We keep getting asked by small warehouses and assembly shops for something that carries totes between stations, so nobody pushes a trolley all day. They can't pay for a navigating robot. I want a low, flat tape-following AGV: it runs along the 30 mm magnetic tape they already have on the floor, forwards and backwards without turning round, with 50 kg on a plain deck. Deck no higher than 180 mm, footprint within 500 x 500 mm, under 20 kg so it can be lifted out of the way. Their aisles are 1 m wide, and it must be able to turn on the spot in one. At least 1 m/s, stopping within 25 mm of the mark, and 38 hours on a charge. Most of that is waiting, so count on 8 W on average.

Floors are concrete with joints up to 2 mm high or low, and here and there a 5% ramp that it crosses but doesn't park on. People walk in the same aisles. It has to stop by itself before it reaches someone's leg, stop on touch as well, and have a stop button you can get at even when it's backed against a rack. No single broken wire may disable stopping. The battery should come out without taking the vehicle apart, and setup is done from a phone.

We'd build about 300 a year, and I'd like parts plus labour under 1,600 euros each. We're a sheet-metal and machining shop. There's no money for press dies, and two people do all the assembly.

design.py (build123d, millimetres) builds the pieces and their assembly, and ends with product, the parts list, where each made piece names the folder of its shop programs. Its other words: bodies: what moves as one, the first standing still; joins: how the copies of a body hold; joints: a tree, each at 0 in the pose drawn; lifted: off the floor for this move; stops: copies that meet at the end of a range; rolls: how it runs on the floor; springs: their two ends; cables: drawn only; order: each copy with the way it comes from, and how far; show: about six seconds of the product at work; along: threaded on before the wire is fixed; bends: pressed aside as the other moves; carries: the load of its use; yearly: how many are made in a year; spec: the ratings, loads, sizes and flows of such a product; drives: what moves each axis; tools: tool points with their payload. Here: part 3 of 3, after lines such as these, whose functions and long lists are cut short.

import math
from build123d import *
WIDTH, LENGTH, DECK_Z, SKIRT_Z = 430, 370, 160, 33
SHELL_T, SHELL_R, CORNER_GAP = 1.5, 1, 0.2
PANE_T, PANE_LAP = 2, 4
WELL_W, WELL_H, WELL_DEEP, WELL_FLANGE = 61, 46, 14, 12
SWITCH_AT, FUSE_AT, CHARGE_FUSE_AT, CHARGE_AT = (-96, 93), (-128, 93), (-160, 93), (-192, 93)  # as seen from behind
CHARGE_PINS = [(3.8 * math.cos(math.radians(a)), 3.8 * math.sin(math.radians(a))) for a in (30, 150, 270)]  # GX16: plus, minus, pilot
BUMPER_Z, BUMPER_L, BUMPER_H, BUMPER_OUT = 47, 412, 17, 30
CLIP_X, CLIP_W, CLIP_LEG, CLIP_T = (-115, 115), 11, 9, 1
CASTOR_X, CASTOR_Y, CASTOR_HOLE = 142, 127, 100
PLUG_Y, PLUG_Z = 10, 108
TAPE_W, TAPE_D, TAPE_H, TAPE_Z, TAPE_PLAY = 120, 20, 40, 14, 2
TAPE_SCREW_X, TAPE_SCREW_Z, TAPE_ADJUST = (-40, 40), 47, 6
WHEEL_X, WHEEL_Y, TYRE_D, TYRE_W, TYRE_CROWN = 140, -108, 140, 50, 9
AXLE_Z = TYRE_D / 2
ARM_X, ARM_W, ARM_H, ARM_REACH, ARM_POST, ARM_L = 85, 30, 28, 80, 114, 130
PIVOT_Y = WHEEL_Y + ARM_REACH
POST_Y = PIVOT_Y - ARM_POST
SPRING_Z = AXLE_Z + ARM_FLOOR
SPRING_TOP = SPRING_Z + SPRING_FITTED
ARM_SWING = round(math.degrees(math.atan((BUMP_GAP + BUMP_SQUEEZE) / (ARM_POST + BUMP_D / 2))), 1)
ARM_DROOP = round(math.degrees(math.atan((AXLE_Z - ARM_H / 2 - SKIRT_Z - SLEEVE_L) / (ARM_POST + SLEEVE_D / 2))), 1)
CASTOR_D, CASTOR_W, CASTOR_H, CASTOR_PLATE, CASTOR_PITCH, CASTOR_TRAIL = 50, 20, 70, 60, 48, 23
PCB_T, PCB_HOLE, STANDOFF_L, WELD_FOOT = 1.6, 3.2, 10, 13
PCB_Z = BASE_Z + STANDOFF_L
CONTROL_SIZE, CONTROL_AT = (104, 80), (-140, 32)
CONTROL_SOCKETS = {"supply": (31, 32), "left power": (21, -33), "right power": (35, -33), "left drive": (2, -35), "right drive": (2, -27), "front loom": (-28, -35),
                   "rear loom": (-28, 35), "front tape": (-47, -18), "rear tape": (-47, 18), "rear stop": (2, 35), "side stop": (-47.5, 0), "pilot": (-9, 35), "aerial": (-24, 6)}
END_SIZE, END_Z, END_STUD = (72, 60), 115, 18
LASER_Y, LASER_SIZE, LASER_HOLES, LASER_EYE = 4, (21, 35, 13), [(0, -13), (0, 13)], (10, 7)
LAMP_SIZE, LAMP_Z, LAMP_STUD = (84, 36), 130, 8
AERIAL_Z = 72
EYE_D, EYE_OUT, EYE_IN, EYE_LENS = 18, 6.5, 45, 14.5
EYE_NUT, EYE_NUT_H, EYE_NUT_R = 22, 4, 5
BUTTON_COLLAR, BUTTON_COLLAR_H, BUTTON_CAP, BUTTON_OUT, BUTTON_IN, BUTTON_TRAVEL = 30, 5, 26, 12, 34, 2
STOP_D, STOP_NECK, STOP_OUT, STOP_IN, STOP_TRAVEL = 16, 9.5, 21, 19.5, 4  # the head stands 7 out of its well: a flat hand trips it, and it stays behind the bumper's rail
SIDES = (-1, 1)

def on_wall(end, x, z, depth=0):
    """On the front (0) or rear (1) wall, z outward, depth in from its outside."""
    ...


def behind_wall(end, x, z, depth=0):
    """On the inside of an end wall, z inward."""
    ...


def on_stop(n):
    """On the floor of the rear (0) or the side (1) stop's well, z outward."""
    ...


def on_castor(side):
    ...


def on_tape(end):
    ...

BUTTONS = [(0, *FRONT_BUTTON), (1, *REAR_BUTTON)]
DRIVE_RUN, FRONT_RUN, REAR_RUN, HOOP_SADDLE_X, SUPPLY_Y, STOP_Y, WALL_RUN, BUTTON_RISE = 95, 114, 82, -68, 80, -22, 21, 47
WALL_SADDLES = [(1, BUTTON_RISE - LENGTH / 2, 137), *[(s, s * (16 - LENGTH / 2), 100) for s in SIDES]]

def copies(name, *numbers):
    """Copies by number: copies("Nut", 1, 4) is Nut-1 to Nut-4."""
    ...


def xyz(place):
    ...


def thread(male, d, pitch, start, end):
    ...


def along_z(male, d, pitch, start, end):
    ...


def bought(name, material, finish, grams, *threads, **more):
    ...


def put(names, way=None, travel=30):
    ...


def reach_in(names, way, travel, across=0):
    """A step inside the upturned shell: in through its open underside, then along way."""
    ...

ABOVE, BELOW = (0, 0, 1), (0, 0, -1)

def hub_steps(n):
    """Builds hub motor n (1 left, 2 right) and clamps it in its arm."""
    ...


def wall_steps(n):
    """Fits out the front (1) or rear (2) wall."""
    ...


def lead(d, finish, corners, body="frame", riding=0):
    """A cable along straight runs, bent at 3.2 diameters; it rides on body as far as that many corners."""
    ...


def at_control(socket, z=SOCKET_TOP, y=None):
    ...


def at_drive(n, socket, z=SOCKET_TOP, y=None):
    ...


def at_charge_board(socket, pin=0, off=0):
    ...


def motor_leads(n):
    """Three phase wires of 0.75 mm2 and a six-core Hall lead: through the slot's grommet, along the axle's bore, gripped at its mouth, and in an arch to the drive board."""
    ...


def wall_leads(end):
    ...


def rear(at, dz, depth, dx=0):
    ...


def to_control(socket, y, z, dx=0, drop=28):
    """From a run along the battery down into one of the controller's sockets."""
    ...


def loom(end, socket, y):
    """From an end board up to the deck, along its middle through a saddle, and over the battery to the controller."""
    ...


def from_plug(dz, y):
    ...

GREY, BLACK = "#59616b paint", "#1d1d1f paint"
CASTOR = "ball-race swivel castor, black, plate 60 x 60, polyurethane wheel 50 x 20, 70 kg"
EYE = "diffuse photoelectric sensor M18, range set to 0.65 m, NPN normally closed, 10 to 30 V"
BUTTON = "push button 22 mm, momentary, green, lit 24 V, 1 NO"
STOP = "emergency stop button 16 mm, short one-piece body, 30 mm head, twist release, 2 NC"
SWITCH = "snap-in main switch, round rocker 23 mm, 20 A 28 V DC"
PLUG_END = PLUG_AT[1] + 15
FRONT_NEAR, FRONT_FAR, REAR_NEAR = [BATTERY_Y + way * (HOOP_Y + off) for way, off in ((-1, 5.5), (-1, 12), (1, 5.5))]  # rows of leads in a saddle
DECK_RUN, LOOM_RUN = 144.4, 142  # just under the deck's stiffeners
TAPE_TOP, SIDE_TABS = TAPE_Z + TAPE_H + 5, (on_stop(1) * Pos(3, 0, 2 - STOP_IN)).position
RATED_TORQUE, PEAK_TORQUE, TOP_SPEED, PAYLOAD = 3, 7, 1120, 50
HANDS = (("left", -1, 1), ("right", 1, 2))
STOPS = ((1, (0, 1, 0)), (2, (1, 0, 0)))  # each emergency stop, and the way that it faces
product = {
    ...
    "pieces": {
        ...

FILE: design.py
        "Hall latch": bought("Hall latch DRV5013, TO-92S, 2.5 to 38 V", "epoxy", "black plastic", 0.1),
        "Hub bearing inner ring": {"bought": "BEARING 6003"},
        "Hub bearing outer ring": {"bought": "BEARING 6003"},
        "Arm bush": bought("flanged plain bush 12 x 14 x 9, flange 20, plastic", "filled pa6 with solid lubricant", "dark grey plastic", 0.77),
        "Castor plate": bought(CASTOR, "zinc steel", "blackened steel", 86),
        "Castor fork": bought(CASTOR, "zinc steel", "blackened steel", 93),
        "Castor wheel": bought(CASTOR, "polyurethane rubber", "black rubber", 36),
        "Battery": bought("LiFePO4 battery pack 22.4 V 13.8 Ah with BMS protection board and thermistor, in a keyed case with a finger grip", "lithium cells in an ABS case", "#1f4e8c plastic", 2700),
        "Battery plug": bought("keyed battery plug, 2 power and 2 charge poles, 30 A", "pa6", "yellow plastic", 14),
        "Magnetic tape sensor": bought("magnetic guide sensor, 12 Hall points at 10 mm, RS485, 24 V", "potted ABS", "#222222 plastic", 130,
                                       *[thread(False, 4, 0.7, (x, 0, TAPE_SCREW_Z - TAPE_Z), (x, -9, TAPE_SCREW_Z - TAPE_Z)) for x in TAPE_SCREW_X]),
        "Photoelectric sensor": bought(EYE, "pbt", "black plastic", 18, along_z(True, EYE_D, 1, EYE_OUT, 10 - EYE_IN)),
        "Photoelectric sensor lens": bought(EYE, "acrylic", "#74303a plastic", 0.4),
        "Sensor nut": bought("hex lock nut M18x1, 22 across flats, 4 high, plastic", "pa6", "black plastic", 1.1, along_z(False, EYE_D, 1, 0, EYE_NUT_H)),
        "Laser range sensor": bought("laser time-of-flight range sensor, 8 x 8 zones over 45 x 45 degrees, 4 m, 5 V, UART", "pc", "black plastic", 8, *[thread(False, 3, 0.5, (x, y, 0), (x, y, 6)) for x, y in LASER_HOLES]),
        "Bluetooth antenna": bought("adhesive 2.4 GHz antenna with U.FL lead", "polyimide", "black plastic", 1),
        "Bumper ribbon switch": bought("four-wire ribbon switch 8 x 3 x 417 with a flat end lead, 15 N", "pvc", "yellow plastic", 16),
        "Start button body": bought(BUTTON, "pa6", "#14301f plastic", 16, along_z(True, 22, 1.5, 0, -14)),
        "Start button cap": bought(BUTTON, "pc", "#22c55e plastic", 4),
        "Button ring nut": bought("ring nut M22x1.5 for panel buttons", "pa6", "grey plastic", 3, along_z(False, 22, 1.5, 0, 6)),
        "Emergency stop body": bought(STOP, "pa6", "yellow plastic", 6, along_z(True, STOP_D, 1, -STOP_NECK, -0.5)),
        "Emergency stop head": bought(STOP, "pa6", "red plastic", 6),
        "Emergency stop nut": bought(STOP, "pa6", "grey plastic", 1.5, along_z(False, STOP_D, 1, -SHELL_T - 4, -SHELL_T)),
        "Main switch body": bought(SWITCH, "pa6", "black plastic", 6),
        "Main switch rocker": bought(SWITCH, "pc", "black plastic", 2.5),
        "Fuse holder": bought("panel fuse holder 6.3 x 32 with fuse 15 A", "bakelite", "black plastic", 12, along_z(True, 12, 1, 0, -11)),
        "Charge fuse holder": bought("panel fuse holder 6.3 x 32 with fuse 7 A", "bakelite", "black plastic", 12, along_z(True, 12, 1, 0, -11)),
        "Fuse holder nut": bought("hex lock nut M12x1, 15 across flats, 2.5 high", "brass", "nickel", 1.7, along_z(False, 12, 1, 0, 2.5)),
        "Charge socket": bought("charge socket GX16, 3 pins, 7 A", "zinc alloy", "nickel", 12, along_z(True, 16, 1, 0, 11.5)),
        "Charge socket nut": bought("hex lock nut M16x1, 19 across flats, 2.5 high", "brass", "nickel", 2.3, along_z(False, 16, 1, 0, 2.5)),
        "Grommet": bought("oblong rubber grommet for a hole 13 x 7, bore 11 x 5, 1.5 mm panel", "rubber", "black rubber", 0.27, flexible=True),
        "Wire saddle": bought("self-adhesive wire saddle with latch, base 18 x 18, opening 12 x 14", "pa6", "white plastic", 1.2),
        "Short weld bush": bought("projection weld bush 6 x 8, round foot 13, tapped M3", "mild steel", GREY, 2.2, along_z(False, 3, 0.5, LAMP_STUD, LAMP_STUD - 6.5)),
        "Long weld bush": bought("projection weld bush 6 x 18, round foot 13, tapped M3", "mild steel", GREY, 4.4, along_z(False, 3, 0.5, END_STUD, END_STUD - 6.5)),
        "Deck pad": {"bought": "FOOT 20x3"},
        "Board standoff": {"bought": "STANDOFF M3x10"},
        "Clinch nut M4": {"bought": "CLINCH M4"},
        "Clinch nut M5": {"bought": "CLINCH M5"},
        # Every screw comes with a dry locking patch; those of the tape and laser sensors go into brass inserts
        "Board screw": {"bought": "ISO7380 M3x6"},
        "Hall board screw, thread lock": {"bought": "ISO7380 M3x6"},
        "Hub screw, thread lock": {"bought": "ISO7380 M3x8"},
        "Sensor screw": {"bought": "ISO7380 M4x8"},
        "Bracket screw, thread lock": {"bought": "ISO7380 M4x8"},
        "Guard screw, thread lock": {"bought": "ISO7380 M4x8"},
        "Hatch screw, thread lock": {"bought": "ISO7380 M4x8"},
        "Shell screw, thread lock": {"bought": "ISO7380 M4x8"},
        "Bumper screw": {"bought": "ISO10642 M4x10"},
        "Castor screw, thread lock": {"bought": "ISO7380 M5x10"},
        "Lug screw, thread lock": {"bought": "ISO7380 M5x10"},
        "Post screw, thread lock": {"bought": "ISO7380 M6x12"},
        "Cap screw, thread lock": {"bought": "ISO4762 M6x30"},
        "Axle set screw, thread lock": {"bought": "ISO4026 M5x6"},
        "Lug dowel": {"bought": "ISO2338 4x8"},
        "Pivot washer": {"bought": "ISO7089 M8"},
        "Pivot lock nut": {"bought": "ISO7040 M8"},
        "Axle nut, thread lock": {"bought": "ISO4035 M16x1.5"},
    },
    "bodies": {
        "frame": ["Base plate-1"],
        **{f"{hand} arm": [f"{name}-{n}" for name in ("Wheel arm", "Hub axle", "Lead grommet", "Slot grommet", "Axle spacer", "Axle nut, thread lock", "Stator carrier", "Hub motor stator", "Hub motor winding", "Hall encoder board")]
           + [c for name in ("Arm bush", "Axle set screw, thread lock", "Hub bearing inner ring", "Hall board screw, thread lock") for c in copies(name, 2 * n - 1, 2 * n)]
           + copies("Hall latch", 3 * n - 2, 3 * n) for hand, s, n in HANDS},
        **{f"{hand} wheel": [f"{name}-{n}" for name in ("Rotor ring", "Hub motor magnet ring", "Tyre", "Inner hub cover", "Outer hub cover")]
           + copies("Hub bearing outer ring", 2 * n - 1, 2 * n) + copies("Hub screw, thread lock", 12 * n - 11, 12 * n) for hand, s, n in HANDS},
        **{f"{hand} castor fork": [f"Castor fork-{n}"] for hand, s, n in HANDS},
        **{f"{hand} castor wheel": [f"Castor wheel-{n}"] for hand, s, n in HANDS},
        "front button": ["Start button cap-1"], "rear button": ["Start button cap-2"], "rear stop button": ["Emergency stop head-1"], "side stop button": ["Emergency stop head-2"], "rocker": ["Main switch rocker-1"],
    },
    "joins": [
        # Seats, supports, cradle, hoop and castor guard are stitch welded; stiffeners, wall brackets and wells are spot welded, and the bushes projection welded
        # Glue is retaining compound on bearings, epoxy in the motor and contact adhesive on rubber; on lenses, windows, pads, saddles and antenna it is tape
        *[[c, "Base plate-1", "weld"] for c in copies("Castor seat", 1, 2) + copies("Deck support", 1, 2) + ["Battery cradle-1", "Battery hoop-1", "Castor guard-1"]],
        ["Castor guard-1", "Castor seat-1", "weld"],
        *[[c, "Shell-1", "weld"] for c in copies("Deck stiffener", 1, 2) + copies("Wall bracket", 1, 4) + copies("Stop well", 1, 2) + copies("Short weld bush", 1, 10) + copies("Long weld bush", 1, 8)],
        *[[c, "Base plate-1", "press"] for c in copies("Board standoff", 1, 12) + copies("Clinch nut M4", 1, 4) + copies("Clinch nut M4", 23, 26)],
        *[[c, "Shell-1", "press"] for c in copies("Clinch nut M4", 5, 18)],
        *[[f"Clinch nut M4-{n + 18}", f"Wall bracket-{n}", "press"] for n in (1, 2, 3, 4)],
        *[[c, "Shell-1", "glue"] for c in copies("Light lens", 1, 4) + copies("Laser window", 1, 2)],
        *[[c, "Shell-1", "snap"] for c in copies("Grommet", 1, 2) + ["Main switch body-1"]],
        *[[c, "Battery hoop-1", "glue"] for c in copies("Wire saddle", 1, 3)], *[[c, "Shell-1", "glue"] for c in copies("Wire saddle", 4, 14)],

        ["Bluetooth antenna-1", "Laser window-1", "glue"], ["Hatch pad-1", "Battery hatch-1", "glue"],
        ["Battery plug-1", "Battery-1", "press"],  # plugged in by hand and held by its contacts
        *[join for n in (1, 2) for join in (
            [f"Deck support-{n}", f"Castor seat-{n}", "weld"],
            *[[c, f"Castor seat-{n}", "press"] for c in copies("Clinch nut M5", 4 * n - 3, 4 * n)],
            *[[c, f"Pivot lug-{n}", "press"] for c in copies("Clinch nut M5", 2 * n + 7, 2 * n + 8) + [f"Lug dowel-{n}"]],
            *[[c, f"Wheel arm-{n}", "press"] for c in copies("Arm bush", 2 * n - 1, 2 * n)],
            [f"Stator carrier-{n}", f"Hub axle-{n}", "press"],
            [f"Hub bearing outer ring-{2 * n - 1}", f"Inner hub cover-{n}", "glue"], [f"Hub bearing outer ring-{2 * n}", f"Outer hub cover-{n}", "glue"],
            [f"Lead grommet-{n}", f"Hub axle-{n}", "press"], [f"Slot grommet-{n}", f"Hub axle-{n}", "glue"],
            [f"Hub motor stator-{n}", f"Stator carrier-{n}", "glue"],
            *[[c, other, how] for c in copies("Hall latch", 3 * n - 2, 3 * n) for other, how in ((f"Hall encoder board-{n}", "solder"), (f"Hub motor stator-{n}", "glue"))],
            [f"Hub motor magnet ring-{n}", f"Rotor ring-{n}", "glue"], [f"Tyre-{n}", f"Rotor ring-{n}", "overmould"],
            [f"Stop sleeve-{n}", f"Guide post-{n}", "glue"], [f"Bump ring-{n}", f"Spring cap-{n}", "glue"],
            [f"Deck pad-{n}", f"Spring cap-{n}", "glue"], [f"Deck pad-{n + 2}", f"Deck support-{n}", "glue"],
            *[[c, f"Bumper rail-{n}", "glue"] for c in copies("Bumper end cap", 2 * n - 1, 2 * n)])],
    ],
    "joints": [
        *[joint for hand, s, n in HANDS for joint in (
            {"name": f"{hand} suspension", "type": "hinge", "on": "frame", "moves": f"{hand} arm", "at": [s * ARM_X, PIVOT_Y, AXLE_Z], "axis": [-1, 0, 0], "range": [-ARM_DROOP, ARM_SWING],
             "lifted": True},  # 0 is the empty vehicle's ride height; the wheel drops below it in a dip of the floor, or when the vehicle is lifted
            {"name": f"{hand} wheel", "type": "hinge", "on": f"{hand} arm", "moves": f"{hand} wheel", "at": [s * WHEEL_X, WHEEL_Y, AXLE_Z], "axis": [1, 0, 0]},
            {"name": f"{hand} castor swivel", "type": "hinge", "on": "frame", "moves": f"{hand} castor fork", "at": xyz(on_castor(s)), "axis": [0, 0, 1]},
            {"name": f"{hand} castor wheel", "type": "hinge", "on": f"{hand} castor fork", "moves": f"{hand} castor wheel", "at": [s * CASTOR_X, CASTOR_Y + CASTOR_TRAIL, CASTOR_D / 2], "axis": [1, 0, 0]})],
        {"name": "front start", "type": "slide", "on": "frame", "moves": "front button", "at": xyz(on_wall(*BUTTONS[0])), "axis": [0, 1, 0], "range": [0, BUTTON_TRAVEL]},
        {"name": "rear start", "type": "slide", "on": "frame", "moves": "rear button", "at": xyz(on_wall(*BUTTONS[1])), "axis": [0, -1, 0], "range": [0, BUTTON_TRAVEL]},
        *[{"name": f"{name} emergency stop", "type": "slide", "on": "frame", "moves": f"{name} stop button", "at": xyz(on_stop(n - 1)), "axis": [-v for v in out], "range": [0, STOP_TRAVEL]}
          for name, (n, out) in zip(("rear", "side"), STOPS)],  # each latches, and a twist frees it
        {"name": "main switch", "type": "hinge", "on": "frame", "moves": "rocker", "at": xyz(on_wall(1, *SWITCH_AT)), "axis": [1, 0, 0], "range": [0, 20]},
    ],
    "stops": [stop for hand, s, n in HANDS for stop in (
        {"joint": f"{hand} suspension", "at": -ARM_DROOP, "between": [f"Wheel arm-{n}", f"Stop sleeve-{n}"]},
        {"joint": f"{hand} suspension", "at": ARM_SWING, "between": [f"Wheel arm-{n}", f"Bump ring-{n}"]})],
    "bends": [[f"Bump ring-{n}", f"Wheel arm-{n}"] for n in (1, 2)],
    "springs": [{"copy": f"Wheel spring-{n}", "from": [f"{hand} arm", [s * ARM_X, POST_Y, SPRING_Z]], "to": ["frame", [s * ARM_X, POST_Y, SPRING_TOP]]} for hand, s, n in HANDS],
    "drives": [{"joint": f"{hand} wheel", "by": [f"Hub motor stator-{n}", f"Hub motor magnet ring-{n}"], "rated": RATED_TORQUE, "peak": PEAK_TORQUE,
                "speed": round(math.degrees(TOP_SPEED / AXLE_Z)), "brake": False} for hand, s, n in HANDS],
    "rolls": {"along": [0, -1, 0], "wheels": [wheel for hand, s, n in HANDS for wheel in ([f"{hand} wheel", f"Tyre-{n}"], [f"{hand} castor wheel", f"Castor wheel-{n}"])]},
    "tools": [{"on": "Shell-1", "at": [0, 0, DECK_Z], "payload_kg": PAYLOAD}],
    "carries": [{"on": ["Shell-1"], "newtons": round(PAYLOAD * 9.81)}],
    # Supply rails
    #   battery  22.4 V (25.2 V charged), 15 A: plug, fuse, main switch, controller
    #   charge   25.2 V, 5 A: rear socket, the charge board's ideal diode, which keeps the pins dead, 7 A fuse, plug; the charger's plug bridges the pilot pin to minus
    #   drives   22.4 V, 8 A each, less as a winding grows hot: the controller's relay, closed once the drives are precharged, and read back
    #   24 V     22.4 V, 1 A, fused on the controller: tape sensors, lights, button lamps, relay coil
    #   5 V      controller's converter, 1 A: laser sensors, sounder; 3.3 V, 0.5 A from it: radio microcontroller, RS485, brake gates
    #   Hall     5 V, 30 mA from each drive board
    # Stopping takes no firmware, and has two channels, each with its own contact of both emergency stops and its own wire from both bumpers: the first, or the pilot, drops the
    # drives' relay; the second, the pilot or a failing supply takes BRAKE low. Then, and whenever power is off, a relay on each drive board shorts its motor. Any open wire stops it.
    # Each laser's field spans the vehicle's width from 0.55 m and the floor from 0.3 m, and slows it to 0.13 m/s for anything in the lane, however low.
    # From that creep it runs on 9 mm against the bumper's rubber, which gives 12 mm after it trips.
    # The vehicle is for level floors, and has no holding brake: at a station the drives hold the wheels by their Hall counts, with 86 N lasting and 200 N at peak.
    # Each hub motor: its drive board, by three phase wires and a Hall and thermistor lead through the axle. Each drive board: a power and a control lead from the controller.
    # the outer sensors loop through the light boards. Tape sensors, emergency stops, pilot and antenna: a lead each to the controller.
    # The shell's leads hang in saddles under the deck; their free ends are long enough to be plugged in with the shell held 75 above the chassis
    "cables": [
        *motor_leads(0), *motor_leads(1), *wall_leads(0), *wall_leads(1),
        lead(3.5, "red rubber", [from_plug(-6, PLUG_END), from_plug(-6, 92), rear(FUSE_AT, 3, 93), rear(FUSE_AT, 3, 38)]),
        lead(3.5, "red rubber", [rear(FUSE_AT, -3, 38), rear(FUSE_AT, -3, 51), rear(SWITCH_AT, -3.5, 51), rear(SWITCH_AT, -3.5, 24)]),
        lead(3.5, "red rubber", [rear(SWITCH_AT, 3.5, 24), (-SWITCH_AT[0], SUPPLY_Y, 103), (50, SUPPLY_Y, DECK_RUN), *to_control("supply", SUPPLY_Y, DECK_RUN, 3.6)]),
        lead(3.5, "black rubber", [from_plug(7, PLUG_END), from_plug(7, SUPPLY_Y - 4), from_plug(DECK_RUN - PLUG_Z, SUPPLY_Y - 4), *to_control("supply", SUPPLY_Y - 4, DECK_RUN, -3.6)]),
        lead(2.5, "red rubber", [from_plug(-1.5, PLUG_END), from_plug(-1.5, 108), rear(CHARGE_FUSE_AT, 3, 77), rear(CHARGE_FUSE_AT, 3, 38)]),
        lead(2.5, "red rubber", [rear(CHARGE_FUSE_AT, -3, 38), rear(CHARGE_FUSE_AT, -3, 54), at_charge_board("battery", -0.5, 44), at_charge_board("battery", -0.5)]),
        lead(2.5, "black rubber", [from_plug(2.5, PLUG_END), from_plug(2.5, 99), at_charge_board("battery", 0.5, 30), at_charge_board("battery", 0.5)]),
        *[lead(d, finish, [at_charge_board("inlet", pin), at_charge_board("inlet", pin, off), rear(CHARGE_AT, y, 42, x), rear(CHARGE_AT, y, 13, x)])
          for (x, y), pin, off, d, finish in zip(CHARGE_PINS, (0, 1, -1), (28, 22, 36), (2.5, 2.5, 1.9), ("red rubber", "black rubber", "white rubber"))],
        lead(2.5, "white rubber", [at_charge_board("pilot"), at_charge_board("pilot", off=14), (104, SUPPLY_Y + 4, DECK_RUN), *to_control("pilot", SUPPLY_Y + 4, DECK_RUN)]),
        lead(3.5, "yellow rubber", [on_stop(0) * Pos(0, 0, 2 - STOP_IN), on_stop(0) * Pos(0, 0, -STOP_IN - 14), on_stop(0) * Pos(20, 52, -STOP_IN - 36), at_control("rear stop", 137), at_control("rear stop")]),
        lead(3.5, "yellow rubber", [SIDE_TABS, SIDE_TABS + Vector(0, 16, 0), (SIDE_TABS.X, STOP_Y, DECK_RUN), *to_control("side stop", STOP_Y, DECK_RUN)]),
        loom(0, "front loom", CONTROL_AT[1] + CONTROL_SOCKETS["front loom"][1]), loom(1, "rear loom", 58),
        lead(4, "black rubber", [on_tape(1) * Pos(0, -TAPE_D / 2, TAPE_TOP), on_tape(1) * Pos(0, -TAPE_D / 2, REAR_RUN - 3), (-20, REAR_NEAR, REAR_RUN), *to_control("rear tape", REAR_NEAR, REAR_RUN, drop=0)]),
        lead(4, "black rubber", [on_tape(0) * Pos(0, -TAPE_D / 2, TAPE_TOP), on_tape(0) * Pos(0, -TAPE_D / 2, 73), (-6, -110, 73), (-6, FRONT_FAR, FRONT_RUN + 3), *to_control("front tape", FRONT_FAR, FRONT_RUN + 3)]),
        *[lead(d, finish, [at_drive(n, socket), at_drive(n, socket, z - 12), at_drive(n, socket, z, y), *to_control(f"{hand} {name}", y, z)])
          for socket, name, d, finish, z in (("power", "power", 4.5, "red rubber", DRIVE_RUN), ("control", "drive", 3.5, "grey rubber", FRONT_RUN - 3))
          for n, hand, y in ((0, "left", FRONT_FAR), (1, "right", FRONT_NEAR))],
        lead(1.2, "black rubber", [behind_wall(0, 4, AERIAL_Z + 6, PANE_T + 1), behind_wall(0, 10, AERIAL_Z + 6, 60), (4.5, -100, 147.4), (4.5, 38, 147.4),
                                   *to_control("aerial", 38, LOOM_RUN)[:1], at_control("aerial", PCB_Z + PCB_T + 3)]),
    ],
    # Chassis and shell are each powder coated, with their threads masked, once their welded pieces and clinch nuts are in
    "order": [
        {"group": "castor seat 1", "steps": [put("Castor seat-1"), put(copies("Clinch nut M5", 1, 4), ABOVE, 5)]},
        {"group": "castor seat 2", "steps": [put("Castor seat-2"), put(copies("Clinch nut M5", 5, 8), ABOVE, 5)]},
        put("Base plate-1"), put(copies("Board standoff", 1, 12), BELOW, 12), put(copies("Clinch nut M4", 1, 4) + copies("Clinch nut M4", 23, 26), BELOW, 5),
        put("@castor seat 1", ABOVE), put("@castor seat 2", ABOVE), put(copies("Deck support", 1, 2), ABOVE, 50), put("Battery cradle-1", ABOVE), put("Battery hoop-1", ABOVE),
        put("Castor guard-1", ABOVE, 50), put("Wire saddle-3", ABOVE, 60),
        *[put([f"Castor plate-{n}", f"Castor fork-{n}", f"Castor wheel-{n}"], BELOW, 80) for n in (1, 2)], put(copies("Castor screw, thread lock", 1, 8), BELOW, 15),
        *hub_steps(1), *hub_steps(2),
        *[{"group": f"lug {n}", "steps": [put(f"Pivot lug-{n}"), put(copies("Clinch nut M5", 2 * n + 7, 2 * n + 8), ABOVE, 5), put(f"Lug dowel-{n}", BELOW, 10)]} for n in (1, 2)],
        {"group": "drive axle", "steps": [put("Pivot shaft-1"), *[step for hand, s, n in HANDS for step in (
            put(f"@wheel unit {n}", (s, 0, 0), 60), put(f"@lug {n}", (s, 0, 0), 18), put(f"Pivot washer-{n}", (s, 0, 0), 15), put(f"Pivot lock nut-{n}", (s, 0, 0), 14))]]},
        put(copies("Guide post", 1, 2), ABOVE), put(copies("Post screw, thread lock", 1, 2), BELOW, 15), put(copies("Stop sleeve", 1, 2), ABOVE, 80),
        put("@drive axle", ABOVE, 120), put(copies("Lug screw, thread lock", 1, 4), BELOW, 15),
        put(copies("Wheel spring", 1, 2), ABOVE, 50),
        *[step for n in (1, 2) for step in ({"group": f"spring cap {n}", "steps": [put(f"Spring cap-{n}"), put(f"Bump ring-{n}", BELOW, 5)]}, put(f"@spring cap {n}", ABOVE, 45))],
        put(copies("Cap screw, thread lock", 1, 2), ABOVE, 50), put(copies("Deck pad", 1, 4), ABOVE, 5), put(copies("Wire saddle", 1, 2), (0, -1, 0), 5),
        put(["Left wheel guard-1", "Right wheel guard-1"], ABOVE, 120), put(copies("Guard screw, thread lock", 1, 4), ABOVE, 12),
        *[step for n in (1, 2) for step in (
            {"group": f"tape sensor {n}", "steps": [put(f"Sensor bracket-{n}"), put(f"Magnetic tape sensor-{n}", (0, SIDES[n - 1], 0), 10), put(copies("Sensor screw", 2 * n - 1, 2 * n), (0, -SIDES[n - 1], 0), 12)]},
            put(f"@tape sensor {n}", ABOVE))],
        put(copies("Bracket screw, thread lock", 1, 4), ABOVE, 12), put(["Controller board-1", *copies("Drive board", 1, 2)], ABOVE, 10), put(copies("Board screw", 1, 12), ABOVE, 10),
        *[group for n in (1, 2) for group in (
            {"group": f"end board {n}", "steps": [put(f"End board-{n}"), put(f"Laser range sensor-{n}", (0, SIDES[n - 1], 0), 10), put(copies("Board screw", 6 * n + 19, 6 * n + 20), (0, -SIDES[n - 1], 0), 10)]},
            {"group": f"safety edge {n}", "steps": [put(f"Bumper strip-{n}"), put(f"Bumper ribbon switch-{n}", (1, 0, 0), BUMPER_L)]})],
        *[{"group": f"wall bracket {n}", "steps": [put(f"Wall bracket-{n}"), put(f"Clinch nut M4-{n + 18}", ABOVE, 5)]} for n in (1, 2, 3, 4)],
        {"group": "shell", "steps": [
            put("Shell-1"), put(copies("Deck stiffener", 1, 2), BELOW, 140), *[put(f"@wall bracket {n}", BELOW) for n in (1, 2, 3, 4)],
            *[put(copies("Short weld bush", 4 * n - 3, 4 * n) + copies("Long weld bush", 4 * n - 3, 4 * n) + copies("Clinch nut M4", 2 * n + 9, 2 * n + 10), (0, -SIDES[n - 1], 0), 5) for n in (1, 2)],
            *[reach_in(copies("Clinch nut M4", 3 * n + 2, 3 * n + 4), ABOVE, 5, -20 * s) for hand, s, n in HANDS], put(copies("Clinch nut M4", 15, 18), (-1, 0, 0), 5),
            put(copies("Short weld bush", 9, 10), BELOW, 5), *[reach_in(f"Stop well-{n}", [-v for v in out], 25) for n, out in STOPS], put(copies("Wire saddle", 4, 9), BELOW, 5),
            *[reach_in(c, (-s, 0, 0), 25) for c, (s, y, z) in zip(copies("Wire saddle", 12, 14), WALL_SADDLES)],
            put("Charge board-1", BELOW, 10), put(copies("Board screw", 33, 34), BELOW, 10), *wall_steps(1), *wall_steps(2),
            *[{"put": [c], "path": [[0, 0, -3], [0, 10 * s, 0], [0, 0, -DECK_Z]]} for c, s in zip(copies("Wire saddle", 10, 11), SIDES)],
            *[step for n, out in STOPS for step in (put([f"Emergency stop body-{n}", f"Emergency stop head-{n}"], out, 40), put(f"Emergency stop nut-{n}", [-v for v in out], 20))],
            put(["Main switch body-1", "Main switch rocker-1"], (0, 1, 0)), put(["Fuse holder-1", "Charge fuse holder-1"], (0, 1, 0), 45), put(copies("Fuse holder nut", 1, 2), (0, -1, 0), 40),
            reach_in("Charge socket-1", (0, -1, 0), 15, -12), put("Charge socket nut-1", (0, 1, 0), 12)]},
        put("@shell", ABOVE, 130), put(copies("Shell screw, thread lock", 1, 10), BELOW, 12),
        put("Battery-1", (1, 0, 0), 310), put("Battery plug-1", (1, 0, 0)),
        {"group": "hatch", "steps": [put("Battery hatch-1"), put("Hatch pad-1", (-1, 0, 0), 5)]},
        put("@hatch", (1, 0, 0)), put(copies("Hatch screw, thread lock", 1, 4), (1, 0, 0), 12),
    ],
    "show": [
        {"move": {"front start": BUTTON_TRAVEL}, "seconds": 0.3}, {"move": {"front start": 0}, "light": True, "seconds": 0.3},
        {"move": {"roll": 250, "left suspension": ARM_SWING, "right suspension": ARM_SWING}, "seconds": 1.1},
        {"move": {"roll": 500, "left suspension": 0, "right suspension": 0}, "seconds": 1.1},
        {"move": {"roll": 450, "left castor swivel": 180, "right castor swivel": -180}, "seconds": 1.2},
        {"move": {"roll": 0}, "seconds": 2},
    ],
    "spec": {"size": [WIDTH + STOP_OUT - WELL_DEEP, LENGTH + 2 * (CLIP_T + BUMPER_OUT), DECK_Z], "grams": 17000, "volts": 22.4, "watts": 8, "run_hours": 38},
}
